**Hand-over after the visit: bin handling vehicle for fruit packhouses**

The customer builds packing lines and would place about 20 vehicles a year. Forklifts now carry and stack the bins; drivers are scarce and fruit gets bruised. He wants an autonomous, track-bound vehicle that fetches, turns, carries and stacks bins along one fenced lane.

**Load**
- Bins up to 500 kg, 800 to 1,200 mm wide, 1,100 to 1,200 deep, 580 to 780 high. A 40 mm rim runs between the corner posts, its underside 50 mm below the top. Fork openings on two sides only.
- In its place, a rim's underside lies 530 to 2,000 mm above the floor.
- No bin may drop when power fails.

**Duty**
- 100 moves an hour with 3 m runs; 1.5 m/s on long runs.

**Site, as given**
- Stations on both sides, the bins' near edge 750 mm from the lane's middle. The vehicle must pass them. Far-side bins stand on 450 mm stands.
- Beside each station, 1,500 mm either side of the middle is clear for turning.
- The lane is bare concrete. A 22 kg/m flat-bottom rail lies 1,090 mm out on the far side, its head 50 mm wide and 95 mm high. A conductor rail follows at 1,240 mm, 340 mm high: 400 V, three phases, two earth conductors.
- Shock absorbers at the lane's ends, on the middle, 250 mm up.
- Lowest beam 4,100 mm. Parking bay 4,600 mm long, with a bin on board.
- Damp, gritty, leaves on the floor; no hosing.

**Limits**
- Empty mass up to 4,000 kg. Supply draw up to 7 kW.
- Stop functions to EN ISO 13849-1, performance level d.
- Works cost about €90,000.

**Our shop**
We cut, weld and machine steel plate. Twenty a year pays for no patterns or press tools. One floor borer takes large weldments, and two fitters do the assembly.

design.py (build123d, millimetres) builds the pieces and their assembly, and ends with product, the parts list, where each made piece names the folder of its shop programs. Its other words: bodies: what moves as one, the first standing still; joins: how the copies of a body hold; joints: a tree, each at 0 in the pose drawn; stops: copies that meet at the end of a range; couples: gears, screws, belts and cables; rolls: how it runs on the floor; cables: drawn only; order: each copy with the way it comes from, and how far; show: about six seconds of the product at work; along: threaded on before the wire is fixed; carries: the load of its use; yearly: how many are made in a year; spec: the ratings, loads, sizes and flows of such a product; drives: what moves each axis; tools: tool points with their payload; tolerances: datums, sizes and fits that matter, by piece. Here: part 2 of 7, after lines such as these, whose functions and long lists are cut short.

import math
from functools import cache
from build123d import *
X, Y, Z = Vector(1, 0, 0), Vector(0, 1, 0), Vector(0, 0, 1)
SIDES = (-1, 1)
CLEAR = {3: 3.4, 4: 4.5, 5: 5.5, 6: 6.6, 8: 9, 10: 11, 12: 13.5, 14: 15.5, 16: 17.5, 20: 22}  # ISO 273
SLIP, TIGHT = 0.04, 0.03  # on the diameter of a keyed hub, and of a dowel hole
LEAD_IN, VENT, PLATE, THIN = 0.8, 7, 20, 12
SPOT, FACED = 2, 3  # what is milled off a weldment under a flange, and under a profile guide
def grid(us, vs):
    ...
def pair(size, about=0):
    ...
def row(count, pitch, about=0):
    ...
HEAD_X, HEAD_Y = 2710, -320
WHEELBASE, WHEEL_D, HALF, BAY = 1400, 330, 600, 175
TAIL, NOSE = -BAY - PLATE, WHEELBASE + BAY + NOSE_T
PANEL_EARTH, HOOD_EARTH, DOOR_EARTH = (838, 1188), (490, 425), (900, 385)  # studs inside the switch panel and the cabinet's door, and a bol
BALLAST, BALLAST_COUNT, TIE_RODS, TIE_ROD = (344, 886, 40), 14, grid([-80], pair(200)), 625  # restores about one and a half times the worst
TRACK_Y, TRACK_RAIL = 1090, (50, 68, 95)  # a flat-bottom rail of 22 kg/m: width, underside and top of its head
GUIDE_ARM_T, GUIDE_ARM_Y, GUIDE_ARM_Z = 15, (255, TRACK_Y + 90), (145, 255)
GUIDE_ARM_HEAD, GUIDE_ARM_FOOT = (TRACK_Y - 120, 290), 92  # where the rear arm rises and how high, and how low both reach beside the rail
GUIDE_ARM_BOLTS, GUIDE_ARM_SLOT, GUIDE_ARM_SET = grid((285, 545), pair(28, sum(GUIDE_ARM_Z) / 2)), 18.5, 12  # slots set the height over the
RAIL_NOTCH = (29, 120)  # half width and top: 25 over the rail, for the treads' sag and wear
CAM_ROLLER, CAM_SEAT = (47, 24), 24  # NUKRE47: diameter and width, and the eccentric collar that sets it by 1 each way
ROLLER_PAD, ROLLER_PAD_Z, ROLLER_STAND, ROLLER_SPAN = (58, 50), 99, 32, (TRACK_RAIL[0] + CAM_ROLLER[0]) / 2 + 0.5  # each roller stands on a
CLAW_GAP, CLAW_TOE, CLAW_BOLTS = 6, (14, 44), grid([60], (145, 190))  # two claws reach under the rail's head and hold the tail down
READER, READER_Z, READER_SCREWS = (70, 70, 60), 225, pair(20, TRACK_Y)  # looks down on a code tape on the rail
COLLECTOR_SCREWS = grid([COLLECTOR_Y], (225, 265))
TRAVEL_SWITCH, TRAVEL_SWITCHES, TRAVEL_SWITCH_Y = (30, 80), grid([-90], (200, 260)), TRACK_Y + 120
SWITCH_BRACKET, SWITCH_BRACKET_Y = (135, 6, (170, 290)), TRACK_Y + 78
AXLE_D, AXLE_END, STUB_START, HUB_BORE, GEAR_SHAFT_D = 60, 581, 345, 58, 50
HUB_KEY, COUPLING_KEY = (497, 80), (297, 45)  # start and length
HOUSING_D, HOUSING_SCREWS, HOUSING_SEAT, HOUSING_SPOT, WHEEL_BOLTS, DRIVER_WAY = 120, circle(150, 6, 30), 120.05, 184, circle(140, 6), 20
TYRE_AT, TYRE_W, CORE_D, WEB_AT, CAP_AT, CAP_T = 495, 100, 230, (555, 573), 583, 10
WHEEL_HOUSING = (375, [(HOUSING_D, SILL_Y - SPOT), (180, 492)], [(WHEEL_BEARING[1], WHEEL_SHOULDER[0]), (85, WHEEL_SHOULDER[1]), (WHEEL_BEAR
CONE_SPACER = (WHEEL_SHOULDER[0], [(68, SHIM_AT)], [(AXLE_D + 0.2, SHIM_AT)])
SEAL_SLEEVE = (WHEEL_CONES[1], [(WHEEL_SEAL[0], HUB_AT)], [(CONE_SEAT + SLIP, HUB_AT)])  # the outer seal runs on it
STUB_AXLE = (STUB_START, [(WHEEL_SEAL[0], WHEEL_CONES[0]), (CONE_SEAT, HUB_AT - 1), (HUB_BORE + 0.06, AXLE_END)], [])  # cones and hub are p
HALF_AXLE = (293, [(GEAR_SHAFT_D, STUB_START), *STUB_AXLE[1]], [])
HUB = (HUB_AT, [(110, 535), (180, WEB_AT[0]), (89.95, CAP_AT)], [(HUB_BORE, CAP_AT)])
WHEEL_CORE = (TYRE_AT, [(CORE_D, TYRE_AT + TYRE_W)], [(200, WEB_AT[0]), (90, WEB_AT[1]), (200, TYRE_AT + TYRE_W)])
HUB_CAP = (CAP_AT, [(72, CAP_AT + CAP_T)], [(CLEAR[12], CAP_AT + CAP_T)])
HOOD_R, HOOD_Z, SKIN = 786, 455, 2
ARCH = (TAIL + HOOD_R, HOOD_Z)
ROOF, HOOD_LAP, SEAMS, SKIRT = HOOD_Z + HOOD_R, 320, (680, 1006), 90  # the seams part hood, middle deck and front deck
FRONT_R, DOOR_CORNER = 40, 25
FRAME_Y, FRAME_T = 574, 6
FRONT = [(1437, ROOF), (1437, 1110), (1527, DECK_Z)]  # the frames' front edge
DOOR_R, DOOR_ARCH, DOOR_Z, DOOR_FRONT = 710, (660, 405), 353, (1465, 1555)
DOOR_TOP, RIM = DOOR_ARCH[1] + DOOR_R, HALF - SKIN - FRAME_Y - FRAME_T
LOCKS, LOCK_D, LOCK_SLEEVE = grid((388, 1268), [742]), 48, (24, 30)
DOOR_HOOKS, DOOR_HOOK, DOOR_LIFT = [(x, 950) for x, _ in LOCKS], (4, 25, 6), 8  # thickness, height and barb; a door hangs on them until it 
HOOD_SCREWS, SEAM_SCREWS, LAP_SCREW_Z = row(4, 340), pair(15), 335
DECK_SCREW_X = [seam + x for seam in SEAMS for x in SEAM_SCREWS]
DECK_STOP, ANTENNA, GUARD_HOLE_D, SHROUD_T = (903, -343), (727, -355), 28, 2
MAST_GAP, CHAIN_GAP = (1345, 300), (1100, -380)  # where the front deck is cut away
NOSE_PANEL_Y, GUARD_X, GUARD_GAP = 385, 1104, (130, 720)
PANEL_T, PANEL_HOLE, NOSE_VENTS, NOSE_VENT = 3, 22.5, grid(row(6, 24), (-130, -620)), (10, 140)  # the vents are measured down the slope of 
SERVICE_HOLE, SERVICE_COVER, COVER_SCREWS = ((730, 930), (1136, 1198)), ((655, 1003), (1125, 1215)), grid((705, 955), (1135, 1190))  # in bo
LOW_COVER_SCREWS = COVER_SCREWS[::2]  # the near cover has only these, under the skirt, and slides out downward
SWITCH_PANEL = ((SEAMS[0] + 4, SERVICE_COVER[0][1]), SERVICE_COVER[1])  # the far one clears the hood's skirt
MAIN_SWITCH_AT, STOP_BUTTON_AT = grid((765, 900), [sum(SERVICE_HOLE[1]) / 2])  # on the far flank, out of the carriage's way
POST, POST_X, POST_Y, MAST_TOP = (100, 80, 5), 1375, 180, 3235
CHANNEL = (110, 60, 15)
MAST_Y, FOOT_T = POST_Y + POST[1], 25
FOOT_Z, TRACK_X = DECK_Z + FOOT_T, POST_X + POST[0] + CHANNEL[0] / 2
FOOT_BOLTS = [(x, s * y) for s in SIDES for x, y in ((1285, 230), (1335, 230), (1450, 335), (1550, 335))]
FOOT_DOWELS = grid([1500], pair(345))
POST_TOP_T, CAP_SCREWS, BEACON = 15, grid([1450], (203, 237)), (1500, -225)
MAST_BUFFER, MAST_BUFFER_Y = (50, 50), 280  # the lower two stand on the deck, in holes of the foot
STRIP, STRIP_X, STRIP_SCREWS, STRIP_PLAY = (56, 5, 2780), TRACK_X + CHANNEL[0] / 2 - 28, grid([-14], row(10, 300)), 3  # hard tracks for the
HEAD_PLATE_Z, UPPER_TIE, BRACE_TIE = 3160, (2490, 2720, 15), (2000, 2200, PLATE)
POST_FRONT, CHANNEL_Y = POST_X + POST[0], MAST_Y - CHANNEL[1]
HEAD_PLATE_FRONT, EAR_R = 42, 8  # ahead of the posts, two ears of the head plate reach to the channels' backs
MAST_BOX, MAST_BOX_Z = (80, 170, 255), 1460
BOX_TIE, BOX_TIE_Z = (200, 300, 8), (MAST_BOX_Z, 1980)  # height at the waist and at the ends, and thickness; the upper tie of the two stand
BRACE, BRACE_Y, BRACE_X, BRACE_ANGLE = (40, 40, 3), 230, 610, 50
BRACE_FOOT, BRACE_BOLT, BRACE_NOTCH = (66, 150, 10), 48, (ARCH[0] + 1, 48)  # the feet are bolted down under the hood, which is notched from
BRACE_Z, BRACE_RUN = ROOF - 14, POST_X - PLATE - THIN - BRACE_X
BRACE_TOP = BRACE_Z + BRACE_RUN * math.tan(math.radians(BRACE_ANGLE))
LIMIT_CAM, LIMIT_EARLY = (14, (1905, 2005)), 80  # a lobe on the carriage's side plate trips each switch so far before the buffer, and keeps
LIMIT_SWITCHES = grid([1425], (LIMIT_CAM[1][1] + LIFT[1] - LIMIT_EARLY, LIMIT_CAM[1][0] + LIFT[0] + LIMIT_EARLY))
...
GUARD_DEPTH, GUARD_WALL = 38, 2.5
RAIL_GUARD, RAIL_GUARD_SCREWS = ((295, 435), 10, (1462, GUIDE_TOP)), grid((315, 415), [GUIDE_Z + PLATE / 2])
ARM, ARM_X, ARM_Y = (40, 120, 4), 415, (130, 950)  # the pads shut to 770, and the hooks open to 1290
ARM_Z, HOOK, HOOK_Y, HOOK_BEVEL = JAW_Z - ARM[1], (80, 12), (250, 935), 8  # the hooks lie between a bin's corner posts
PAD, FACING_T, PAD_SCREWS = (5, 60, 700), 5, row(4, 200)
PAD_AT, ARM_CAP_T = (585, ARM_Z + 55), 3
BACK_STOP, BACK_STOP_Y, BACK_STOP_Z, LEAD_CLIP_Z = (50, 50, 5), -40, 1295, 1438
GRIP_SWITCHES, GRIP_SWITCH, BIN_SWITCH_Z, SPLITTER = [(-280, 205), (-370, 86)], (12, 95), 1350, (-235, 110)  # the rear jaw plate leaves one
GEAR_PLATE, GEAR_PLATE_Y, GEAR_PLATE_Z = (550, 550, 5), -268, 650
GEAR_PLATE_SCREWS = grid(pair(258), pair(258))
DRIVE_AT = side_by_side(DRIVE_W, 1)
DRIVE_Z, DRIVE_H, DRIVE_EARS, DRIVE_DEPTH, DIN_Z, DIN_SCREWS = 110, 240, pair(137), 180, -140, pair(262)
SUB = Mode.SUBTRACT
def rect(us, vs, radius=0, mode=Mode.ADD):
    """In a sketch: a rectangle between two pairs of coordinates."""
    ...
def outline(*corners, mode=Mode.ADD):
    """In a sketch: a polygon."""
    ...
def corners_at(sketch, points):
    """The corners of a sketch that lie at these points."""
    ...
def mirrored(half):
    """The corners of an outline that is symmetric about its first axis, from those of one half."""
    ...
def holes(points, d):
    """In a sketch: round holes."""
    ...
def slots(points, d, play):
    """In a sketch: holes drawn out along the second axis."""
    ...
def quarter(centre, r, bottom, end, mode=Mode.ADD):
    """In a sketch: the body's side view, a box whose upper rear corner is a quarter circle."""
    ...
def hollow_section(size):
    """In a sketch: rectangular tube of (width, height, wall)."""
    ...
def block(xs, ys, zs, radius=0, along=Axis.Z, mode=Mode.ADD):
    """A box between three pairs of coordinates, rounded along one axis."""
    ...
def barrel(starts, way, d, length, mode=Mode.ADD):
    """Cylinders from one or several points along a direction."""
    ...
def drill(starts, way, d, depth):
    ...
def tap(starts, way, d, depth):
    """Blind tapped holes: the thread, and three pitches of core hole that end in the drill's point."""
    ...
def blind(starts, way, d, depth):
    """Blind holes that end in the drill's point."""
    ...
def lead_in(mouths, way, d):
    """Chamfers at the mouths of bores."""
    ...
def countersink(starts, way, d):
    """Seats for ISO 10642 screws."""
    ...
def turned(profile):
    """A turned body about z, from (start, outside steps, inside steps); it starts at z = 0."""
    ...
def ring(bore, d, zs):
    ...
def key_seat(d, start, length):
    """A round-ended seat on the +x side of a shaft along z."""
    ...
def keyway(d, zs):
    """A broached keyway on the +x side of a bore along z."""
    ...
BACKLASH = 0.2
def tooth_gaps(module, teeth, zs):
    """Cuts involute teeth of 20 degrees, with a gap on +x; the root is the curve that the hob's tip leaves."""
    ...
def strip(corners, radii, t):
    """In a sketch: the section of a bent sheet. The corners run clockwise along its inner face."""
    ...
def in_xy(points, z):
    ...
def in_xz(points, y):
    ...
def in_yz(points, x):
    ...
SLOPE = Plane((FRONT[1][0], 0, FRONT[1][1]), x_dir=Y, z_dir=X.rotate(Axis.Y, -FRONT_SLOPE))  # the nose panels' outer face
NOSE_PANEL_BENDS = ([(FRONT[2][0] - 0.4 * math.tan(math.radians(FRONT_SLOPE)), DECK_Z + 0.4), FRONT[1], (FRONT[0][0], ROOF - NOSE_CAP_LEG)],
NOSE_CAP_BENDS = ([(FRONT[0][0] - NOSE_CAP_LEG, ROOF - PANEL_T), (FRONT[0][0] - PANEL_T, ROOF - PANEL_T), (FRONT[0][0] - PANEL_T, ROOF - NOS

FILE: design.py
@cache
def make_nose_panel():
    w, length = NOSE_VENT
    with BuildPart() as p:
        with BuildSketch(Plane.XZ):
            strip(*NOSE_PANEL_BENDS, PANEL_T)
        extrude(amount=(FRAME_Y - NOSE_PANEL_Y) / 2, both=True)
        with BuildSketch(SLOPE.offset(1)):
            with Locations(*NOSE_VENTS):
                SlotOverall(length, w, rotation=90)
        extrude(amount=-PANEL_T - 2, mode=SUB)
    return p.part


@cache
def make_nose_cap():
    with BuildPart() as p:
        with BuildSketch(Plane.XZ):
            strip(*NOSE_CAP_BENDS, PANEL_T)
        extrude(amount=(FRAME_Y - NOSE_PANEL_Y) / 2, both=True)
    return p.part


def service_plate(size, screws, controls=()):
    with BuildPart() as p:
        with BuildSketch(Plane.XZ):
            rect(*size, 4)
            holes(screws, CLEAR[6])
            if controls:
                holes(controls, PANEL_HOLE)
        extrude(amount=PANEL_T / 2, both=True)
    return p.part


@cache
def make_service_cover():
    return service_plate(SERVICE_COVER, LOW_COVER_SCREWS)


@cache
def make_switch_panel():
    return service_plate(SWITCH_PANEL, COVER_SCREWS, [MAIN_SWITCH_AT, STOP_BUTTON_AT])


@cache
def make_ballast_plate():
    with BuildPart() as p:
        with BuildSketch():
            RectangleRounded(*BALLAST[:2], 20)
            for s in SIDES:
                rect(pair(70), (s * (STUB_START - 10), s * HALF), 20, SUB)  # clears the wheel bearings
            holes(TIE_RODS, 24)
        extrude(amount=BALLAST[2])
    return p.part


# ---- Guide arms
def guide_arm(rear):
    (root, tip), (low, high), (head, top), (half, roof) = GUIDE_ARM_Y, GUIDE_ARM_Z, GUIDE_ARM_HEAD, RAIL_NOTCH
    back = [(tip, top), (head, top), (head - 70, high)] if rear else [(tip, low + 20), (head - 70, high)]
    with BuildPart() as p:
        with BuildSketch(Plane.YZ):
            outline((root, low), (head - 40, low), (head + 30, GUIDE_ARM_FOOT), (tip, GUIDE_ARM_FOOT), *back, (root, high))
            rect(pair(half, TRACK_Y), (0, roof), 4, SUB)
            slots(GUIDE_ARM_BOLTS, GUIDE_ARM_SLOT, GUIDE_ARM_SET)
            if rear:
                holes([(TRACK_Y + s * y, z) for s in SIDES for y, z in CLAW_BOLTS], 12)
                holes(grid(READER_SCREWS, [READER_Z]), CLEAR[6])
                holes(COLLECTOR_SCREWS, CLEAR[10])
        extrude(amount=GUIDE_ARM_T)
    return p.part


@cache
def make_rear_guide_arm():
    """It carries claws, code reader, travel switches and collector too."""
    return guide_arm(True)


@cache
def make_front_guide_arm():
    return guide_arm(False)


@cache
def make_roller_pad():
    """Measured from the arm's face and from the rail's middle."""
    length, w = ROLLER_PAD
    with BuildPart() as p:
        with BuildSketch() as face:
            rect((0, length), (RAIL_NOTCH[0], RAIL_NOTCH[0] + w))
            fillet(face.vertices().group_by(Axis.X)[-1], 12)
            holes([(ROLLER_STAND, ROLLER_SPAN)], CAM_SEAT)
        extrude(amount=PLATE / 2, both=True)
    return p.part


@cache
def make_rail_claw():
    """Measured from the rail's middle."""
    (toe, low), throat, top = CLAW_TOE, RAIL_NOTCH[0], TRACK_RAIL[1] - CLAW_GAP
    out, high = (size + 22 for size in CLAW_BOLTS[-1])
    with BuildPart() as p:
        with BuildSketch(Plane.YZ):
            outline((toe, low), (out - 25, low), (out, low + 35), (out, high), (throat + 8, high), (throat, high - 8), (throat, top), (toe, top))
            holes(CLAW_BOLTS, CLEAR[12])
        extrude(amount=GUIDE_ARM_T / 2, both=True)
    return p.part


@cache
def make_switch_bracket():
    length, t, zs = SWITCH_BRACKET
    with BuildPart() as p:
        with BuildSketch(Plane.XZ) as face:
            rect((TAIL, TAIL + length), zs)
            fillet(face.vertices().group_by(Axis.X)[-1], 20)
            holes(TRAVEL_SWITCHES, TRAVEL_SWITCH[0] + 0.5)
        extrude(amount=-t)
    return p.part


# ---- Wheel units
def plain_turned(profile, points=(), d=0):
    with BuildPart() as p:
        turned(profile)
        if points:
            drill(in_xy(points, 0), Z, d, profile[1][-1][1] - profile[0])
    return p.part


@cache
def make_wheel_housing():
    return plain_turned(WHEEL_HOUSING, HOUSING_SCREWS, CLEAR[12])


@cache
def make_cone_spacer():
    return plain_turned(CONE_SPACER)


@cache
def make_seal_sleeve():
    return plain_turned(SEAL_SLEEVE)


@cache
def make_hub():
    """The housing's screws pass through its flange, so that a wheel unit comes out whole."""
    with BuildPart() as p:
        turned(HUB)
        drill(in_xy(WHEEL_BOLTS, 0), Z, 16, CAP_AT - HUB[0])
        drill(in_xy(HOUSING_SCREWS, 0), Z, DRIVER_WAY, CAP_AT - HUB[0])
        keyway(HUB_BORE, (0, CAP_AT - HUB[0]))
    return p.part


@cache
def make_wheel_core():
    return plain_turned(WHEEL_CORE, WHEEL_BOLTS, CLEAR[16])


@cache
def make_hub_cap():
    with BuildPart() as p:
        turned(HUB_CAP)
        countersink([(0, 0, CAP_T)], -Z, 12)
    return p.part


def axle(profile, keys):
    start = profile[0]
    with BuildPart() as p:
        turned(profile)
        for d, (at, length) in keys:
            key_seat(d, at - start, length)
        tap([(0, 0, AXLE_END - start)], -Z, 12, 26)
    return p.part


@cache
def make_half_axle():
    """A gear spindle drives its inner end."""
    return axle(HALF_AXLE, [(GEAR_SHAFT_D, COUPLING_KEY), (HUB_BORE, HUB_KEY)])


@cache
def make_stub_axle():
    return axle(STUB_AXLE, [(HUB_BORE, HUB_KEY)])


# ---- Covers
HOOD_BENDS = ([(TAIL, HOOD_LAP), (TAIL, ROOF), (SEAMS[0] - 1, ROOF)], [HOOD_R])
DECK_BENDS = ([(-HALF + SKIN, ROOF - SKIRT), (-HALF + SKIN, ROOF), (HALF - SKIN, ROOF), (HALF - SKIN, ROOF - SKIRT)], [3, 3])
DOOR_X = DOOR_ARCH[0] - DOOR_R
RIM_BENDS = ([(DOOR_X + SKIN, DOOR_Z + SKIN), (DOOR_X + SKIN, DOOR_TOP - SKIN), (DOOR_FRONT[0] - SKIN, DOOR_TOP - SKIN), (DOOR_FRONT[1] - SKIN - 0.5, DOOR_Z + SKIN)], [DOOR_R - SKIN, DOOR_CORNER - SKIN])
DUCT_BENDS = ([(DUCT[0] - DUCT[2], -DUCT[1] / 2 + DUCT[2]), (0, -DUCT[1] / 2 + DUCT[2]), (0, DUCT[1] / 2 - DUCT[2]), (DUCT[0] - DUCT[2], DUCT[1] / 2 - DUCT[2])], [2, 2])
BRACE_BOLTS = [(BRACE_X, s * BRACE_Y + d) for s in SIDES for d in pair(BRACE_BOLT)]


@cache
def make_hood():
    """It slides off to the rear, past the braces."""
    start, w = BRACE_NOTCH
    with BuildPart() as p:
        with BuildSketch(Plane.XZ):
            strip(*HOOD_BENDS, SKIN)
        extrude(amount=HALF, both=True)
        for y in pair(BRACE_Y):
            block((start, SEAMS[1]), pair(w / 2, y), (ROOF, ROOF + SKIN), 5, mode=SUB)
        drill(in_xy(grid(DECK_SCREW_X[:1], HOOD_SCREWS), ROOF), Z, CLEAR[6] + 1.4, SKIN)
        drill(in_yz(grid(HOOD_SCREWS, [LAP_SCREW_Z]), TAIL), -X, CLEAR[6] + 1.4, SKIN)
        drill((TAIL, *HOOD_EARTH), -X, CLEAR[8], SKIN)
    return p.part


@cache
def make_middle_deck():
    with BuildPart() as p:
        with BuildSketch():
            rect((SEAMS[0] + 1, SEAMS[1] - 1), pair(HALF))
            holes(grid(DECK_SCREW_X[1:3], HOOD_SCREWS), CLEAR[6] + 1.4)
            holes([ANTENNA], CLEAR[16])
            holes([DECK_STOP], PANEL_HOLE)
        extrude(amount=SKIN)
    return p.part


@cache
def make_hood_skirt():
    with BuildPart() as p:
        with BuildSketch(Plane.XZ):
            quarter(ARCH, HOOD_R, DOOR_Z, SEAMS[0] - 1)
            quarter(ARCH, HOOD_R - SKIRT, DOOR_Z, SEAMS[0], SUB)
        extrude(amount=SKIN / 2, both=True)
    return p.part


@cache
def make_skirt_strip():
    """On the near side only; on the far side the switch panel lies open."""
    with BuildPart() as p:
        with BuildSketch(Plane.XZ):
            rect((SEAMS[0] + 1, SEAMS[1] - 1), (ROOF - SKIRT, ROOF))
        extrude(amount=SKIN / 2, both=True)
    return p.part


@cache
def make_front_deck():
    with BuildPart() as p:
        with BuildSketch(Plane.YZ.offset(SEAMS[1] + 1)):
            strip(*DECK_BENDS, SKIN)
        extrude(amount=FRONT[0][0] - FRONT_R - SEAMS[1] - 1)
        with BuildSketch(Plane.XY.offset(ROOF)):
            rect((MAST_GAP[0], NOSE), pair(MAST_GAP[1]), 10)
            rect((CHAIN_GAP[0], NOSE), (CHAIN_GAP[1], -SIDE_Y), 10)
            with Locations(*grid(DECK_SCREW_X[3:], HOOD_SCREWS)):
                Circle(CLEAR[6] / 2 + 0.7)
        extrude(amount=SKIN, mode=SUB)
    return p.part


@cache
def make_door_skin():
    with BuildPart() as p:
        with BuildSketch(Plane.XZ) as side:
            quarter(DOOR_ARCH, DOOR_R, DOOR_Z, DOOR_FRONT[0])
            outline((DOOR_FRONT[0], DOOR_TOP), (DOOR_FRONT[1], DOOR_Z), (DOOR_FRONT[0], DOOR_Z))
            fillet(side.vertices().sort_by_distance((DOOR_FRONT[0], DOOR_TOP))[0], DOOR_CORNER)
            holes(LOCKS, CLEAR[12])
        extrude(amount=SKIN / 2, both=True)
    return p.part


@cache
def make_door_rim():
    with BuildPart() as p:
        with BuildSketch(Plane.XZ):
            strip(*RIM_BENDS, SKIN)
        extrude(amount=RIM / 2, both=True)
    return p.part


@cache
def make_door_sill():
    with BuildPart() as p:
        with BuildSketch():
            rect((DOOR_X, DOOR_FRONT[1] - 1), pair(RIM / 2))
        extrude(amount=SKIN)
    return p.part


@cache
def make_door_hook():
    """Its shank rests in a slot of the side frame, and its barb drops behind it."""
    (t, h, barb), root, behind, tip = DOOR_HOOK, HALF - SKIN, FRAME_Y - 0.5, FRAME_Y - 14
    with BuildPart() as p:
        with BuildSketch(Plane.YZ):
            outline((root, -h), (root, 2 * h), (root - 14, h), (tip + 8, h), (tip, h - 8), (tip, -barb), (behind - 2, -barb), (behind, -barb + 2), (behind, 0), (root - 14, 0))
        extrude(amount=t / 2, both=True)
    return p.part


@cache
def make_lock_sleeve():
    with BuildPart() as p:
        ring(*LOCK_SLEEVE, (0, RIM))
    return p.part


# ---- Mast: one weldment, bolted to the deck and braced
@cache
def make_mast_foot():
    with BuildPart() as p:
        with BuildSketch():
            outline(*mirrored([(1250, MAST_Y + 5), (1415, MAST_Y + 5), (1415, 370), (NOSE, 370)]))
            rect((1385, 1535), pair(150), 20, SUB)
            holes(FOOT_BOLTS, CLEAR[20])
            holes(FOOT_DOWELS, 12 - TIGHT)
            holes(LIFT_FEET, 16)
            holes(grid([TRACK_X], pair(MAST_BUFFER_Y)), MAST_BUFFER[0] + 6)
        extrude(amount=FOOT_T)
    return p.part


@cache
def make_mast_post():
    with BuildPart() as p:
        with BuildSketch():
            hollow_section(POST)
        extrude(amount=MAST_TOP - POST_TOP_T - FOOT_Z)
        screws = [(x - POST_X - POST[0] / 2 + d, z - FOOT_Z) for x, z in LIMIT_SWITCHES for d in pair(20)]
        drill(in_xz(screws, -POST[1] / 2), Y, 5, POST[2])
        drill((-POST[0] / 2, 0, 100), X, VENT, POST[2])
    return p.part


def channel(size, length):
    """Along z, with its back on y = 0 and open toward +y."""
    w, h, wall = size
    with BuildSketch() as section:
        rect(pair(w / 2), (0, h))
        rect(pair(w / 2 - wall), (wall, h), mode=SUB)
    extrude(section.sketch, length / 2, both=True)


@cache
def make_mast_channel():
    with BuildPart() as p:
        channel(CHANNEL, MAST_TOP - FOOT_Z)
        drill(in_xz([(STRIP_X - TRACK_X + x, z) for x, z in STRIP_SCREWS], 0), Y, 6, CHANNEL[2])
    return p.part


@cache
def make_thrust_strip():
    """Its screws stand beside the rollers' path, in slots that take up the scatter over its length."""
    w, t, length = STRIP
    with BuildPart() as p:
        with BuildSketch(Plane.XZ):
            Rectangle(w, length)
            slots(STRIP_SCREWS, CLEAR[6], STRIP_PLAY)
        extrude(amount=t / 2, both=True)
    return p.part


@cache
def make_post_top():
    with BuildPart() as p:
        with BuildSketch():
            Rectangle(*POST[:2])
            holes([(x - POST_X - POST[0] / 2, y - POST_Y - POST[1] / 2) for x, y in CAP_SCREWS], 12)
        extrude(amount=POST_TOP_T)
    return p.part


@cache
def make_mast_cap():
    with BuildPart() as p:
        with BuildSketch():
            rect((1430, 1600), (POST_Y + 3, MAST_BUFFER_Y + 28), 10)
            holes(CAP_SCREWS, CLEAR[12])
            holes([(TRACK_X, MAST_BUFFER_Y), (BEACON[0], -BEACON[1])], 10)
        extrude(amount=PLATE / 2, both=True)
    return p.part


@cache
def make_head_plate():
    with BuildPart() as p:
        with BuildSketch() as face:
            rect((POST_X, POST_FRONT), pair(POST_Y))
            rect((POST_FRONT, POST_FRONT + HEAD_PLATE_FRONT), pair(CHANNEL_Y))
            fillet(corners_at(face, grid([POST_FRONT], pair(POST_Y))), EAR_R)
            holes(grid([SPROCKET_X], pair(CHAIN_Y)), CLEAR[20])
        extrude(amount=FOOT_T)
    return p.part


@cache
def make_idler_lug():
    w, t, h = FORK
    with BuildPart() as p:
        with BuildSketch(Plane.XZ):
            rect(pair(w / 2), (0, h))
            Circle(w / 2)
            holes([(0, 0)], LOAD_PIN_D)
            holes([(0, PIN_EAR)], 6)
        extrude(amount=t / 2, both=True)
    return p.part


@cache
def make_fork_bridge():
    with BuildPart() as p:
        with BuildSketch():
            Rectangle(FORK[0], FORK_GAP + 2 * FORK[1])
            holes([(0, 0)], 20)
        extrude(amount=PLATE)
    return p.part


@cache
def make_upper_tie():
    low, high, t = UPPER_TIE
    with BuildPart() as p:
        block((0, t), pair(MAST_Y - 12), (0, high - low))
        tap([(t / 2, s * CHAIN_Y + y, 0) for s in SIDES for _, y in GUIDE_SCREWS], Z, 8, 24)
    return p.part


BRACE_HEAD_BOLTS = grid([BRACE_Y - 60], pair(45))


@cache
def make_brace_tie():
    with BuildPart() as p:
        with BuildSketch(Plane.YZ):
            rect(pair(MAST_Y - 12), BRACE_TIE[:2])
            rect((HANGER_Y, 0), (BRACE_TIE[0], HANGER_Z + 25))
            holes([(s * y, BRACE_TOP + z) for s in SIDES for y, z in BRACE_HEAD_BOLTS], 16)
        extrude(amount=BRACE_TIE[2])
    return p.part


MAST_BOX_SCREWS = grid(pair(55), [MAST_BOX_Z])


@cache
def make_box_tie():
    """It lies on the posts' fronts and is welded to the channels' backs, in line with their rear flanges. The lower one carries the mast box."""
    waist, ends, t = BOX_TIE
    with BuildPart() as p:
        with BuildSketch(Plane.YZ):
            with BuildLine():
                for s in SIDES:
                    ThreePointArc((-CHANNEL_Y, s * ends / 2), (0, s * waist / 2), (CHANNEL_Y, s * ends / 2))
                    Line((s * CHANNEL_Y, -ends / 2), (s * CHANNEL_Y, ends / 2))
            make_face()
            holes([(y, z - MAST_BOX_Z) for y, z in MAST_BOX_SCREWS], CLEAR[8])
        extrude(amount=t)
    return p.part


HANGER_SCREWS = grid([E_RUNS[0] + 35], pair(25, E_Y))


@cache
def make_chain_hanger():
    """Carries the fixed end of the energy chain and the cable duct."""
    y0 = E_Y - E_CHAIN[1] / 2 - 12
    with BuildPart() as p:
        with BuildSketch():
            outline((DUCT_X - 14, y0), (1225, y0), (1300, HANGER_Y), (POST_X - PLATE, HANGER_Y), (POST_X - PLATE, -BRACE_Y - 28), (DUCT_X - 14, -BRACE_Y - 28))
            rect((DUCT_X, E_RUNS[0] + 16), pair(31, E_Y), 6, SUB)
            holes(HANGER_SCREWS, CLEAR[8])
        extrude(amount=THIN)
    return p.part


@cache
def make_cable_duct():
    with BuildPart() as p:
        with BuildSketch():
            strip(*DUCT_BENDS, DUCT[2])
        extrude(amount=DUCT_Z[1] - DUCT_Z[0])
    return p.part


def mitred(size, run, angle, top):
    """Square tube that rises at an angle from z = 0 along x; its upper end is cut by the plane given."""
    way = Vector(math.cos(math.radians(angle)), 0, math.sin(math.radians(angle)))
    with BuildPart() as p:
        with BuildSketch(Plane(-way * size[0], x_dir=Y, z_dir=way)):
            hollow_section(size)
        extrude(amount=run / way.X + 2 * size[0])
        split(bisect_by=Plane.XY, keep=Keep.TOP)
        split(bisect_by=top, keep=Keep.BOTTOM)
    return p.part


@cache
def make_brace():
    return mitred(BRACE, BRACE_RUN, BRACE_ANGLE, Plane.YZ.offset(BRACE_RUN))


@cache
def make_brace_foot():
    with BuildPart() as p:
        with BuildSketch():
            RectangleRounded(*BRACE_FOOT[:2], 10)
            holes(grid([0], pair(BRACE_BOLT)), CLEAR[16] + 1.5)
            holes([(0, 0)], VENT)
        extrude(amount=BRACE_FOOT[2])
    return p.part


@cache
def make_brace_head():
    with BuildPart() as p:
        with BuildSketch(Plane.YZ):
            rect((BRACE_Y - 88, BRACE_Y + 26), pair(72), 10)
            holes(BRACE_HEAD_BOLTS, CLEAR[16] + 1.5)
        extrude(amount=THIN)
    return p.part


@cache
def make_chain_guide():
    xs, w, h = CHAIN_GUIDE
    with BuildPart() as p:
        with BuildSketch():
            rect(xs, pair(w / 2))
            rect((GUIDE_SLOT[0], NOSE), pair(GUIDE_SLOT[1]), GUIDE_SLOT[2], SUB)
            holes(GUIDE_SCREWS, GUIDE_SLEEVE[1] + 0.5)
        extrude(amount=h)
    return p.part


# ---- Carriage: side plates, thrust bars, back plate and two cross channels are one weldment
@cache
def make_side_plate():
    (low, high), ((back, tip), top) = SIDE_Z, SIDE_HOOK
    with BuildPart() as p:
        with BuildSketch(Plane.XZ):
            outline((SIDE_X, low + 20), (SIDE_X + 20, low), (BACK_X - 45, low), (BACK_X, low + 45), (BACK_X, CROSS_Z[1]), (tip, CROSS_Z[1]), (tip, top - 18), (BACK_X + 10, top), (back, top), (back, high),
                    (SIDE_X + 20, high), (SIDE_X, high - 20))
            rect((SIDE_X - LIMIT_CAM[0], SIDE_X), LIMIT_CAM[1])
            holes(grid([TRACK_X], ROLLER_Z), STUD_D)
            holes(TOW_SCREWS, 8)
            holes(SIDE_TOOLING, VENT)
            slots([SENSOR_WAY], 30, 26)
        extrude(amount=PLATE / 2, both=True)
    return p.part


@cache
def make_thrust_bar():
    with BuildPart() as p:
        with BuildSketch(Plane.YZ):
            Rectangle(2 * SIDE_Y, THRUST_BAR)
            holes(grid(THRUST_Y, [0]), CAM_SEAT)
        extrude(amount=PLATE)
    return p.part


ANCHOR_HOLES = [(s * CHAIN_Y + y, ANCHOR_Z + z) for s in SIDES for y, z in ANCHOR_SCREWS]
BOX_SCREWS = grid(pair(40), [INPUT_BOX_Z])

@cache
def make_back_plate():
    with BuildPart() as p:
        with BuildSketch(Plane.YZ) as face:
            rect(pair(CROSS_HALF), BACK_Z)
            rect(pair(BACK_TONGUE / 2), (BACK_Z[1], CROSS_Z[1] - CHANNEL[1]))
            fillet(corners_at(face, grid(pair(BACK_TONGUE / 2), [BACK_Z[1]])), TONGUE_R)
            holes(BAR_SCREWS, CLEAR[10])
            holes(BAR_DOWELS, 12)
            holes(ANCHOR_HOLES, CLEAR[12])
            holes(BOX_SCREWS, 5)
            holes(TRAY_SCREWS, 6)
            rect(pair(BACK_WAY[0] / 2, E_Y), pair(BACK_WAY[1] / 2, BACK_WAY_Z), 15, SUB)
        extrude(amount=THIN)
        countersink(in_yz(ANCHOR_HOLES, THIN), -X, 12)
    return p.part


@cache
def make_cross_channel():
    """The lower one lies on its back; the upper is the same piece turned over."""
    with BuildPart() as p:
        channel(CHANNEL, 2 * CROSS_HALF)
        tap([(x - CROSS_X, 0, y) for x, y in RACK_SCREWS], Y, 8, 18)
        blind([(x - CROSS_X, 0, y) for x, y in RACK_DOWELS], Y, 8 - TIGHT, 18)
        for s in SIDES:
            tap([(x - CROSS_X, z - CROSS_Z[0], s * CROSS_HALF) for x, z in END_SCREWS if z < BACK_Z[0]], -Z * s, 8, 20)
    return p.part


@cache
def make_weight_channel():
    """Its whole back lies on the back plate; two dowels take the shear."""
    with BuildPart() as p:
        channel(WEIGHT_CHANNEL, 2 * CROSS_HALF)
        tap([(z - WEIGHT_Z, 0, y) for y, z in BAR_SCREWS], Y, 10, 18)
        drill([(0, 0, y) for y, _ in BAR_DOWELS], Y, 12 - TIGHT, WEIGHT_CHANNEL[2])
        for s in SIDES:
            tap([(z - WEIGHT_Z, x - BACK_X - THIN, s * CROSS_HALF) for x, z in END_SCREWS[-2:]], -Z * s, 8, 20)
    return p.part


RACK_GAPS = [HEAD_Y + SHIFT_AXIS[1] + k * math.pi * MODULE for k in range(-13, 89)]  # a gap stands at the pinion


@cache
def make_rack():
    half, lean = math.pi * MODULE / 4 + BACKLASH / 2, math.tan(math.radians(20))
    with BuildPart() as p:
        with BuildSketch():
            rect((RACK_X, RACK_X + RACK[0]), pair(CROSS_HALF))
            with Locations(*grid([RACK_PITCH_X], RACK_GAPS)):
                outline(*mirrored([(-1.25 * MODULE, half - 1.25 * MODULE * lean), (1.25 * MODULE, half + 1.25 * MODULE * lean)]), mode=SUB)
            holes(RACK_SCREWS, CLEAR[8])
            holes(RACK_DOWELS, 8)
        extrude(amount=RACK[1])
    return p.part


SENSOR_SCREWS = {"eye": [(x, z + d) for x, z in PHOTO_EYES for d in pair(20)],
                 "distance": grid([DISTANCE_SENSOR_AT[0]], pair(32, DISTANCE_SENSOR_AT[1])),
                 "stack": grid([STACK_SENSOR_AT[0] + 55], row(3, 40, STACK_SENSOR_AT[1]))}


@cache
def make_end_plate():
    with BuildPart() as p:
        with BuildSketch(Plane.XZ):
            outline(*END_OUTLINE)
            holes(END_SCREWS, CLEAR[8])
            holes(SENSOR_SCREWS["stack"], 8)
            holes(SHIFT_BUFFERS, 10)
            holes([SLING_BOLT], 12)
            holes(SENSOR_SCREWS["eye"] + SENSOR_SCREWS["distance"], 5)
        extrude(amount=END_T / 2, both=True)
    return p.part


@cache
def make_sling_lug():
    w, r, h = SLING_LUG
    with BuildPart() as p:
        with BuildSketch(Plane.XZ):
            outline((-w / 2, 0), (w / 2, 0), (r, h), (-r, h))
            with Locations((0, h)):
                Circle(r)
            holes([(0, h)], SLING_EYE)
        extrude(amount=THIN / 2, both=True)
    return p.part


@cache
def make_end_strut():
    return mitred(STRUT, STRUT_RISE, 45, Plane((STRUT_RISE, 0, STRUT_RISE), z_dir=(1, 0, 1)))


@cache
def make_sensor_rail():
    xs, _ = SENSOR_RAIL_AT
    with BuildPart() as p:
        with BuildSketch(Plane.YZ):
            hollow_section(SENSOR_RAIL)
        extrude(amount=xs[1] - xs[0])
    return p.part


@cache
def make_stud_washer():
    return plain_turned(STUD_WASHER)


TOW_HOLES = grid(pair(10, E_RUNS[1]), [TOW_Z + 20])


@cache
def make_tow_arm():
    (x, z), (end, _) = TOW_SCREWS
    with BuildPart() as p:
        with BuildSketch(Plane.XZ):
            outline((E_RUNS[1] - 24, TOW_Z), (E_RUNS[1] - 24, TOW_Z + 55), (E_RUNS[1] + 40, TOW_Z + 55), (x, z + 28), (end + 18, z + 28), (end + 18, z - 25), (x - 15, z - 25), (E_RUNS[1] + 30, TOW_Z))
            holes(TOW_SCREWS, CLEAR[8])
            holes(TOW_HOLES, CLEAR[6])
        extrude(amount=TOW_T / 2, both=True)
    return p.part


DOG_GAPS = row(ANCHOR_DOGS + 1, CHAIN_PITCH)


@cache
def make_chain_anchor():
    """The chain lies in a groove, and four dogs reach between its rollers."""
    w, h = ANCHOR
    with BuildPart() as p:
        block((0, BACK_X - ANCHOR_X), pair(w / 2), pair(h / 2))
        for s in SIDES:
            block((0, GROOVE_DEPTH), (s * DOG_HALF, s * GROOVE_HALF), pair(h / 2), mode=SUB)
        for z in DOG_GAPS:
            block((-2 * DOG_ROOT, GROOVE_DEPTH), pair(DOG_HALF), pair(DOG_GAP / 2, z), DOG_ROOT, Axis.Y, SUB)
        tap(in_yz(KEEPER_SCREWS, 0), X, 6, 14)
        tap(in_yz(ANCHOR_SCREWS, BACK_X - ANCHOR_X), -X, 12, 26)
    return p.part


@cache
def make_chain_keeper():
    with BuildPart() as p:
        with BuildSketch(Plane.YZ):
            RectangleRounded(*ANCHOR, 6)
            holes(KEEPER_SCREWS, CLEAR[6])
        extrude(amount=KEEPER_T)
    return p.part


TRAY_X = pair(CROSS_BEND[0] - BACK_X - THIN - TRAY_T, CROSS_BEND[0])
TRAY_BENDS = ([(TRAY_X[1], TRAY_Z + TRAY_WALLS[0]), (TRAY_X[1], TRAY_Z), (TRAY_X[0], TRAY_Z), (TRAY_X[0], TRAY_Z + TRAY_WALLS[1])], [TRAY_T, TRAY_T])


@cache
def make_cable_tray():
    """A trough for the shift's energy chain."""
    with BuildPart() as p:
        with BuildSketch(Plane.XZ.offset(-TRAY_Y[1])):
            strip(*TRAY_BENDS, TRAY_T)
        extrude(amount=TRAY_Y[1] - TRAY_Y[0])
        drill(in_yz(TRAY_SCREWS, TRAY_X[0]), -X, CLEAR[6], TRAY_T)
        drill(in_xy(CROSS_FOOT_SCREWS, TRAY_Z), -Z, CLEAR[5], TRAY_T)
    return p.part


@cache
def make_input_board():
    with BuildPart() as p:
        with BuildSketch():
            Rectangle(*BOARD[:2])
            holes(BOARD_HOLES, 3.2)
        extrude(amount=BOARD[2])
    return p.part


# ---- Slide, boom and swivel housing: one weldment
@cache
def make_slide_plate():
    with BuildPart() as p:
        with BuildSketch(Plane.YZ):
            rect(pair(105), (BRACKET_Z[0] + PLATE, BRACKET_Z[1]))
            rect(pair(WEIGHT_ROLLERS[1][0] + 45), pair(65, WEIGHT_Z), 20)
            holes(WEIGHT_ROLLERS, STUD_D)
            rect(pair(SLIDE_SLOT[0] / 2), pair(SLIDE_SLOT[1] / 2, SLIDE_WAY), 15, SUB)
            holes(CROSS_END_SCREWS, 6)
            holes(SLIDE_TOOLING, VENT)
        extrude(amount=PLATE)
    return p.part


@cache
def make_roller_bracket():
    (x0, x1), y = BRACKET_X, BRACKET_HALF
    with BuildPart() as p:
        with BuildSketch():
            outline((x0, -y), (x1, -y), (x1, 105), (x1 - 90, y), (x0, y))
            holes(grid([CROSS_X], CROSS_ROLLERS), STUD_D)
            holes([SHIFT_AXIS], SHIFT_SHAFT_D + 12)
            holes(FLANGE_BEARING_SCREWS, 14)
            holes([(SHIFT_AXIS[0] + x, SHIFT_AXIS[1] + y) for x, y in FLANGE_DOWELS], FLANGE_PIN[0] - TIGHT)
        extrude(amount=PLATE)
    return p.part


@cache
def make_cheek():
    back, low, slot = SLIDE_X + PLATE, BRACKET_Z[0] + PLATE, BRACKET_Z[1]
    with BuildPart() as p:
        with BuildSketch(Plane.XZ) as face:
            with BuildLine():
                throat, lip, end = (THROAT_X, BOOM_Z + BOOM[1] + 20), (SHELF_END, SHELF_Z - 12), HEAD_X + CASE_X[0]
                tail = [(THROAT_X, CHEEK_TAIL[0] - 30), (THROAT_X + 60, CHEEK_TAIL[0]), (end, CHEEK_TAIL[0]), (end, CHEEK_TAIL[1]), (THROAT_X + 60, CHEEK_TAIL[1])]
                Polyline(lip, (SHELF_END, SHELF_Z), (1790, SHELF_Z), (1790, slot + PLATE), (BRACKET_X[1], slot + PLATE), (BRACKET_X[1], slot), (back, slot), (back, low), (1800, low), (THROAT_X, 1820), *tail, throat)
                RadiusArc(throat, lip, 250)
            make_face()
            fillet(corners_at(face, [*tail[:2], tail[-1], throat]), THROAT_R)
        extrude(amount=CHEEK_T / 2, both=True)
    return p.part


@cache
def make_motor_shelf():
    with BuildPart() as p:
        with BuildSketch():
            outline((1750, -245), (1930, -245), (SHELF_END, -105), (SHELF_END, 105), (1785, 105), (1750, -40))
            holes([SHIFT_AXIS], 115)  # the pinion passes
            holes([TORQUE_PIN], 12)
        extrude(amount=THIN)
    return p.part


@cache
def make_torque_arm():
    """It is loaded in its own plane."""
    (x0, y0), *_, (x1, y1) = SHIFT_FEET
    x, y = TORQUE_PIN
    with BuildPart() as p:
        with BuildSketch():
            outline((x0 - 15, y0 - 12), (x1 + 15, y0 - 12), (x1 + 15, y1 + 12), (x + 28, y), (x - 28, y), (x0 - 15, y1 + 12))
            with Locations(TORQUE_PIN):
                Circle(28)
            holes([SHIFT_AXIS], 90)
            holes(SHIFT_FEET, 8)
            holes([TORQUE_PIN], TORQUE_BUSH[1])
        extrude(amount=TORQUE_ARM_T)
    return p.part


@cache
def make_motor_spacer():
    """The gear motor's hollow shaft stands on it, over the upper pinion."""
    return plain_turned(MOTOR_SPACER)


@cache
def make_shift_shaft():
    with BuildPart() as p:
        barrel((0, 0, 0), Z, SHIFT_SHAFT_D, SHIFT_SHAFT_Z[1] - SHIFT_SHAFT_Z[0])
        chamfer(p.edges().filter_by(GeomType.CIRCLE), 1)
        for start, length in SHIFT_KEYS:
            key_seat(SHIFT_SHAFT_D, start - SHIFT_SHAFT_Z[0], length)
    return p.part


SHIFT_SCREW_AT = 43


@cache
def make_shift_pinion():
    with BuildPart() as p:
        turned(SHIFT_PINION)
        tooth_gaps(MODULE, PINION_TEETH, (0, RACK[1]))
        keyway(SHIFT_SHAFT_D, (0, SHIFT_PINION[1][-1][1]))
        drill(Z * SHIFT_SCREW_AT, -X, 8, SHIFT_SHAFT_D)
    return p.part


@cache
def make_boom():
    with BuildPart() as p:
        with BuildSketch(Plane.YZ):
            hollow_section(BOOM)
        extrude(amount=BOOM_END - SLIDE_X - PLATE)
    return p.part


@cache
def make_housing_base():
    with BuildPart() as p:
        with BuildSketch():
            rect(CASE_X, pair(CASE_HALF))
            rect((CASE_X[0], BOOM_END - HEAD_X), pair(BOOM[0] / 2), mode=SUB)
            holes([(0, 0)], CARTRIDGE_SEAT)
            holes(CARTRIDGE_SCREWS, 10)
        extrude(amount=PLATE)
        drill((0, 0, PLATE), -Z, CARTRIDGE_SPOT, SPOT)
    return p.part


WALL_H = LID_Z - BOOM_Z - PLATE
NIPPLE_AT = (sum(CASE_X) / 2 - GREASE_NIPPLE[0], CASE_T / 2, GREASE_NIPPLE[1] - BOOM_Z - PLATE)  # on a side wall


@cache
def make_housing_side():
    middle = sum(CASE_X) / 2
    with BuildPart() as p:
        block([x - middle for x in CASE_X], pair(CASE_T / 2), (0, WALL_H))
        tap([(x - middle, 0, WALL_H) for x, y in LID_SCREWS if y > 0], -Z, 6, 16)
        dowel = LID_DOWELS[1][0] - middle
        blind([(dowel, 0, WALL_H)], -Z, 6 - TIGHT, 16)
        drill(NIPPLE_AT, -Y, 8, CASE_T)
    return p.part


def housing_end(notch):
    with BuildPart() as p:
        with BuildSketch(Plane.YZ):
            rect(pair(CASE_HALF - CASE_T), (0, WALL_H))
            if notch:
                rect(pair(BOOM[0] / 2), (-BOOM[1], BOOM[1] - PLATE), 2 * BOOM[2], SUB)
                holes([(DRAIN_PLUG[0], DRAIN_PLUG[1] - BOOM_Z - PLATE)], 16)
        extrude(amount=CASE_T)
    return p.part


@cache
def make_housing_front():
    return housing_end(False)


@cache
def make_housing_rear():
    return housing_end(True)


@cache
def make_housing_lid():
    with BuildPart() as p:
        with BuildSketch():
            rect(CASE_X, pair(CASE_HALF + LID_LIP))
            holes([(LID_CLAMP[0] + d, LID_CLAMP[1]) for d in CLAMP_HOLES], 5)
            holes([(MOTOR_X, 0)], GEARBOX_PILOT)
            holes(GEARBOX_SCREWS, CLEAR[10])
            holes([(0, 0)], LID_HOLE_D)
            holes(LID_SCREWS, CLEAR[6] + 0.4)
            holes(LID_DOWELS, 6)
        extrude(amount=THIN)
    return p.part


@cache
def make_stop_block():
    with BuildPart() as p:
        with BuildSketch():
            Rectangle(*STOP_BLOCK)
        extrude(amount=PLATE)
    return p.part


@cache
def make_cartridge():
    start, outside, _ = CARTRIDGE
    with BuildPart() as p:
        turned(CARTRIDGE)
        drill(in_xy(CARTRIDGE_SCREWS, 0), Z, CLEAR[10], outside[1][1] - start)
    return p.part


@cache
def make_swivel_shaft():
    """Its neck is 90 across to carry a bin held out on the arms."""
    start, outside, _ = SWIVEL_SHAFT
    with BuildPart() as p:
        turned(SWIVEL_SHAFT)
        drill(in_xy(NECK_SCREWS, 0), Z, CLEAR[10], outside[1][1] - start)
        key_seat(SWIVEL_BEARING[0], SWIVEL_KEY[0] - start, SWIVEL_KEY[1])
    return p.part


@cache
def make_swivel_wheel():
    start, top = SWIVEL_WHEEL[0], GEAR_Z + GEAR_W - SWIVEL_WHEEL[0]
    with BuildPart() as p:
        turned(SWIVEL_WHEEL)
        tooth_gaps(SWIVEL_MODULE, SWIVEL_TEETH[1], (GEAR_Z - start, top))
        keyway(SWIVEL_BEARING[0], (0, top))
        drill((0, STOP_R, top), -Z, STOP_PIN[0] - TIGHT, GEAR_W)
    return p.part


@cache
def make_swivel_pinion():
    start, outside, _ = SWIVEL_PINION
    with BuildPart() as p:
        turned(SWIVEL_PINION)
        tooth_gaps(SWIVEL_MODULE, SWIVEL_TEETH[0], (0, outside[0][1] - start))
        keyway(OUTPUT_D, (0, outside[1][1] - start))
        drill(Z * (PINION_SCREW_Z - start), -X, 6, outside[1][0] / 2)
    return p.part


# ---- Neck and spine are one weldment, guide plate and back stop another
@cache
def make_neck():
    with BuildPart() as p:
        turned(NECK)
        tap(in_xy(NECK_SCREWS, NECK_Z[1] - NECK_Z[0]), -Z, 10, 24)
    return p.part


@cache
def make_neck_plate():
    with BuildPart() as p:
        with BuildSketch():
            rect(pair(SPINE_HALF - 10), (SPINE_Y[0] - 5, NECK_POST_Y + 110), 20)
            holes([(0, 0)], NECK_D + 0.2)
            holes([(0, NECK_POST_Y)], VENT)
        extrude(amount=THIN)
    return p.part


@cache
def make_neck_post():
    with BuildPart() as p:
        ring(*NECK_POST, (0, NECK_PLATE_Z - NECK_Z[0]))
    return p.part


@cache
def make_spine_top():
    with BuildPart() as p:
        with BuildSketch():
            rect(pair(SPINE_HALF), SPINE_Y)
            holes([(0, 0)], NECK[2][0][0])
            holes([(0, NECK_POST_Y)], NECK_POST[0])  # through it the post is butt-welded from its bore, to its full wall
        extrude(amount=THIN)
    return p.part


def rail_holes(length):
    return row(math.ceil(length / RAIL_PITCH - 0.5), RAIL_PITCH)


REACH_RAIL_SCREWS = grid(REACH_RAIL_X, [REACH_MIDDLE + y for y in rail_holes(REACH_RAIL)])


@cache
def make_spine_floor():
    with BuildPart() as p:
        with BuildSketch():
            rect(pair(SPINE_HALF - SPINE_T), SPINE_Y)
            holes(REACH_RAIL_SCREWS, 8)
        extrude(amount=SPINE_FLOOR_T)
        for x in REACH_SEATS:
            block(pair(RAIL_SEAT[0] / 2, x), SPINE_Y, (0, RAIL_SEAT[1]), mode=SUB)
    return p.part


def spine_side(drive):
    with BuildPart() as p:
        with BuildSketch(Plane.YZ):
            rect(SPINE_Y, SPINE_Z)
            if drive:
                holes([SPINE_WAY], SPINE_HOLE_D)
                holes(REACH_UNIT_SCREWS, 6)
        extrude(amount=SPINE_T / 2, both=True)
    return p.part


@cache
def make_spine_side():
    return spine_side(False)


@cache
def make_spine_drive_side():
    return spine_side(True)


def spine_wall(way):
    with BuildPart() as p:
        with BuildSketch(Plane.XZ):
            rect(pair(SPINE_HALF - SPINE_T), (SPINE_FLOOR_Z + SPINE_FLOOR_T, SPINE_Z[1]))
            if way:
                rect(pair(35), pair(25, SPINE_WAY[1] - 12), 20, SUB)
        extrude(amount=BULKHEAD_T / 2, both=True)
    return p.part


@cache
def make_spine_end():
    return spine_wall(False)


@cache
def make_spine_bulkhead():
    return spine_wall(True)


@cache
def make_chain_lug():
    """Carries the fixed end of the reach's energy chain."""
    _, (x, y) = REACH_FEET[1]
    with BuildPart() as p:
        with BuildSketch():
            rect((SPINE_HALF, x + 10), pair(20, y))
            holes(REACH_FEET[1], 5)
        extrude(amount=-BULKHEAD_T)
    return p.part


SUPPORT_MIDDLES = pair(SUPPORT_X + SUPPORT[0] / 2)
SUPPORT_SCREWS = grid(SUPPORT_MIDDLES, [SCREW_Y + y for y in SUPPORT_HOLES])
SPLITTER_SCREWS = grid(pair(35, SPLITTER[0]), [SPLITTER[1]])
RAIL_SCREWS = grid(rail_holes(2 * GUIDE_HALF), RAIL_Y)
REACH_BLOCK_SCREWS = [(x + u, y + v) for x, y in grid(REACH_RAIL_X, REACH_BLOCK_Y) for u, v in BLOCK_HOLES]


@cache
def make_guide_plate():
    with BuildPart() as p:
        with BuildSketch():
            rect(pair(GUIDE_HALF), (0, GUIDE_DEPTH))
            rect(pair(SPINE_HALF), (SPINE_Y[0], 0))
            rect((GRIP_MOTOR_X, GUIDE_HALF), pair(GRIP_BRACKET[1] / 2 + 1, SCREW_Y), mode=SUB)  # the belt passes
            holes(RAIL_SCREWS, 8)
            holes(SUPPORT_SCREWS + REACH_BLOCK_SCREWS + REACH_NUT_SCREWS, CLEAR[8])
            holes([SHUT_STOP], 2 * JAW_GAP - TIGHT)
            holes(GRIP_SWITCHES, GRIP_SWITCH[0] + 0.5)
            holes(SPLITTER_SCREWS + REACH_FEET[0], 5)
            holes(GUIDE_TOOLING, VENT)
        extrude(amount=PLATE)
        block(GUIDE_SEAT_X, (SPINE_Y[0], GUIDE_DEPTH), (PLATE - FACED, PLATE), mode=SUB)
        for y in RAIL_SEATS:
            block(pair(GUIDE_HALF), pair(RAIL_SEAT[0] / 2, y), (0, FACED), mode=SUB)
        for x in SUPPORT_MIDDLES:
            block(pair(SUPPORT_SEAT[0] / 2, x), pair(SUPPORT_SEAT[1] / 2, SCREW_Y), (0, FACED), SUPPORT_SEAT[2], mode=SUB)
        tap([(x, 0, z - GUIDE_Z) for x, z in RAIL_GUARD_SCREWS], Y, 5, 12)
    return p.part


@cache
def make_rail_guard():
    """A fender on the back edge of the guide plate."""
    xs, t, zs = RAIL_GUARD
    with BuildPart() as p:
        with BuildSketch(Plane.XZ):
            rect(xs, zs, 5)
            holes(RAIL_GUARD_SCREWS, CLEAR[5])
        extrude(amount=t)
    return p.part


@cache
def make_back_stop():
    screws = grid([0], pair(20, BIN_SWITCH_Z)) + grid(CLAMP_HOLES, [LEAD_CLIP_Z])
    with BuildPart() as p:
        with BuildSketch():
            hollow_section(BACK_STOP)
        extrude(amount=GUIDE_Z - BACK_STOP_Z)
        drill([(-BACK_STOP[0] / 2, y, z - BACK_STOP_Z) for y, z in screws], X, 5, BACK_STOP[2])
    return p.part


@cache
def make_motor_bracket():
    t, w, zs = GRIP_BRACKET
    with BuildPart() as p:
        with BuildSketch(Plane.YZ):
            rect(pair(w / 2, SCREW_Y), zs, 8)
            rect(pair(11, SCREW_Y), (zs[0] - 20, SCREW_Z + 11), 10, SUB)
            slots([(SCREW_Y, GRIP_MOTOR_Z)], 70.5, BELT_SET)  # the motor slides to tension the belt
            slots([(SCREW_Y + y, GRIP_MOTOR_Z + z) for y, z in GRIP_MOTOR_SCREWS], CLEAR[6], BELT_SET)
            holes(GUARD_SCREWS, 5)
        extrude(amount=t)
    return p.part


@cache
def make_belt_guard():
    _, w, zs = GRIP_BRACKET
    with BuildPart() as p:
        block((0, GUARD_DEPTH), pair(w / 2, SCREW_Y), zs, 8, Axis.X)
        split(bisect_by=Plane.XY.offset(zs[0] + 8), keep=Keep.TOP)
        block((0, GUARD_DEPTH - GUARD_WALL), pair(w / 2 - GUARD_WALL, SCREW_Y), (0, zs[1] - GUARD_WALL), 5.5, Axis.X, SUB)
        barrel(in_yz(GUARD_SCREWS, 0), X, 14, GUARD_DEPTH)
        drill(in_yz(GUARD_SCREWS, 0), X, CLEAR[5] + 0.3, GUARD_DEPTH)
    return p.part


@cache
def make_screw_support():
    t, w, h = SUPPORT
    with BuildPart() as p:
        block((0, t), pair(w / 2), (RAIL_Z - h - SCREW_Z, RAIL_Z - SCREW_Z))
        drill((0, 0, 0), X, SUPPORT_BORE, t)
        drill((0, 0, 0), X, SCREW_BEARING[1], SCREW_BEARING[2])
        lead_in([(0, 0, 0)], X, SCREW_BEARING[1])
        tap([(t / 2, y, RAIL_Z - SCREW_Z) for y in SUPPORT_HOLES], -Z, 8, 18)
    return p.part


BLOCK_SCREWS = [(x + u, y + v) for x, y in grid(BLOCK_X, RAIL_Y) for u, v in BLOCK_HOLES]
NUT_SCREWS = [(NUT_X, SCREW_Y + y) for y in NUT_HOLES]


@cache
def make_jaw_plate():
    out = ARM_X + ARM[0] / 2
    with BuildPart() as p:
        with BuildSketch():
            outline((JAW_GAP, 0), (JAW_BACK, 0), (out, ARM_Y[0]), (out, 420), (out - 55, 420), (JAW_BACK, GUIDE_DEPTH), (JAW_GAP, GUIDE_DEPTH))
            holes(BLOCK_SCREWS + NUT_SCREWS, CLEAR[8])
            holes(JAW_TOOLING, VENT)
        extrude(amount=PLATE)
        block((0, out), (0, JAW_SHOULDER), (PLATE - FACED, PLATE), mode=SUB)
    return p.part


@cache
def make_rear_jaw_plate():
    with BuildPart() as p:
        add(make_jaw_plate().mirror(Plane.YZ))
    return p.part


@cache
def make_arm():
    with BuildPart() as p:
        with BuildSketch(Plane.XZ.offset(-ARM_Y[1])):
            hollow_section(ARM)
        extrude(amount=ARM_Y[1] - ARM_Y[0])
        split(bisect_by=Plane((0, ARM_Y[0], ARM[1] / 2), z_dir=(0, 1, 1)), keep=Keep.TOP)
        drill([(-ARM[0] / 2, PAD_AT[0] + y, PAD_AT[1] - ARM_Z - ARM[1] / 2) for y in PAD_SCREWS], X, 6, ARM[0])
    return p.part


def arm_cap(length):
    with BuildPart() as p:
        with BuildSketch():
            RectangleRounded(ARM[0] - 2, length - 2, 2 * ARM[2] - 1)
        extrude(amount=ARM_CAP_T)
    return p.part


@cache
def make_arm_tip():
    return arm_cap(ARM[1])


@cache
def make_arm_heel():
    return arm_cap(162)


@cache
def make_hook_bar():
    """Its bevel pushes a bin aside that stands askew under it."""
    (w, t), half = HOOK, (HOOK_Y[1] - HOOK_Y[0]) / 2
    with BuildPart() as p:
        block((ARM[0] / 2 - w, ARM[0] / 2), pair(half), (0, t))
        chamfer(p.edges().filter_by(Axis.Y).group_by(Axis.Z)[0].sort_by(Axis.X)[0], HOOK_BEVEL)
    return p.part


@cache
def make_arm_pad():
    t, h, length = PAD
    with BuildPart() as p:
        with BuildSketch():
            RectangleRounded(length, h, 10)
            holes(grid(PAD_SCREWS, [0]), CLEAR[6] + 0.4)
        extrude(amount=t)
        countersink(in_xy(grid(PAD_SCREWS, [0]), t), -Z, 6)
    return p.part


@cache
def make_pad_facing():
    _, h, length = PAD
    with BuildPart() as p:
        with BuildSketch():
            RectangleRounded(length, h, 10)
            holes(grid(PAD_SCREWS, [0]), 15)
        extrude(amount=FACING_T)
    return p.part


# ---- Cabinet
DRIVE_SCREWS = [(x, DRIVE_Z + d) for x in DRIVE_AT.values() for d in DRIVE_EARS]


@cache
def make_gear_plate():
    with BuildPart() as p:
        with BuildSketch():
            RectangleRounded(*GEAR_PLATE[:2], 6)
            holes(GEAR_PLATE_SCREWS, CLEAR[8])
            holes(DRIVE_SCREWS + grid(DIN_SCREWS, [DIN_Z]), 5)
        extrude(amount=GEAR_PLATE[2])
    return p.part


# ---- Standard parts
HEADS = {"ISO4762": {3: 5.5, 4: 7, 5: 8.5, 6: 10, 8: 13, 10: 16, 12: 18, 14: 21, 16: 24, 20: 30}, "ISO4017": {8: (13, 5.3), 10: (16, 6.4), 12: (18, 7.5), 16: (24, 10), 20: (30, 12.5)}}
SOCKETS = {3: 2.5, 4: 3, 5: 4, 6: 5, 8: 6, 10: 8, 12: 10, 14: 12, 16: 14, 20: 17}

def hexagon(across, zs, mode=Mode.ADD):
    with BuildSketch(Plane.XY.offset(zs[0])) as section:
        RegularPolygon(across / 2, 6, major_radius=False)
    extrude(section.sketch, zs[1] - zs[0], mode=mode)


@cache
def make_screw(standard, d, length):
    with BuildPart() as p:
        barrel((0, 0, 0), -Z, d, length)
        if standard == "ISO4762":
            barrel((0, 0, 0), Z, HEADS[standard][d], d)
            hexagon(SOCKETS[d], (0.45 * d, d), SUB)
        elif standard == "ISO4017":
            across, height = HEADS[standard][d]
            hexagon(across, (0, height))
        elif standard == "ISO7380":
            Cone(0.875 * d, 0.4 * d, 0.55 * d, align=(Align.CENTER, Align.CENTER, Align.MIN))
        elif standard == "ISO10642":
            Cone(d / 2, 1.12 * d, 0.62 * d, align=(Align.CENTER, Align.CENTER, Align.MAX))
            hexagon(2 * d / 3, (-0.36 * d, 0), SUB)
        elif standard == "ISO4026":
            hexagon(d / 2, (-0.4 * length, 0), SUB)
    return p.part


@cache
def make_nut(d, across, height):
    with BuildPart() as p:
        hexagon(across, (0, height))
        drill((0, 0, 0), Z, d, height)
    return p.part
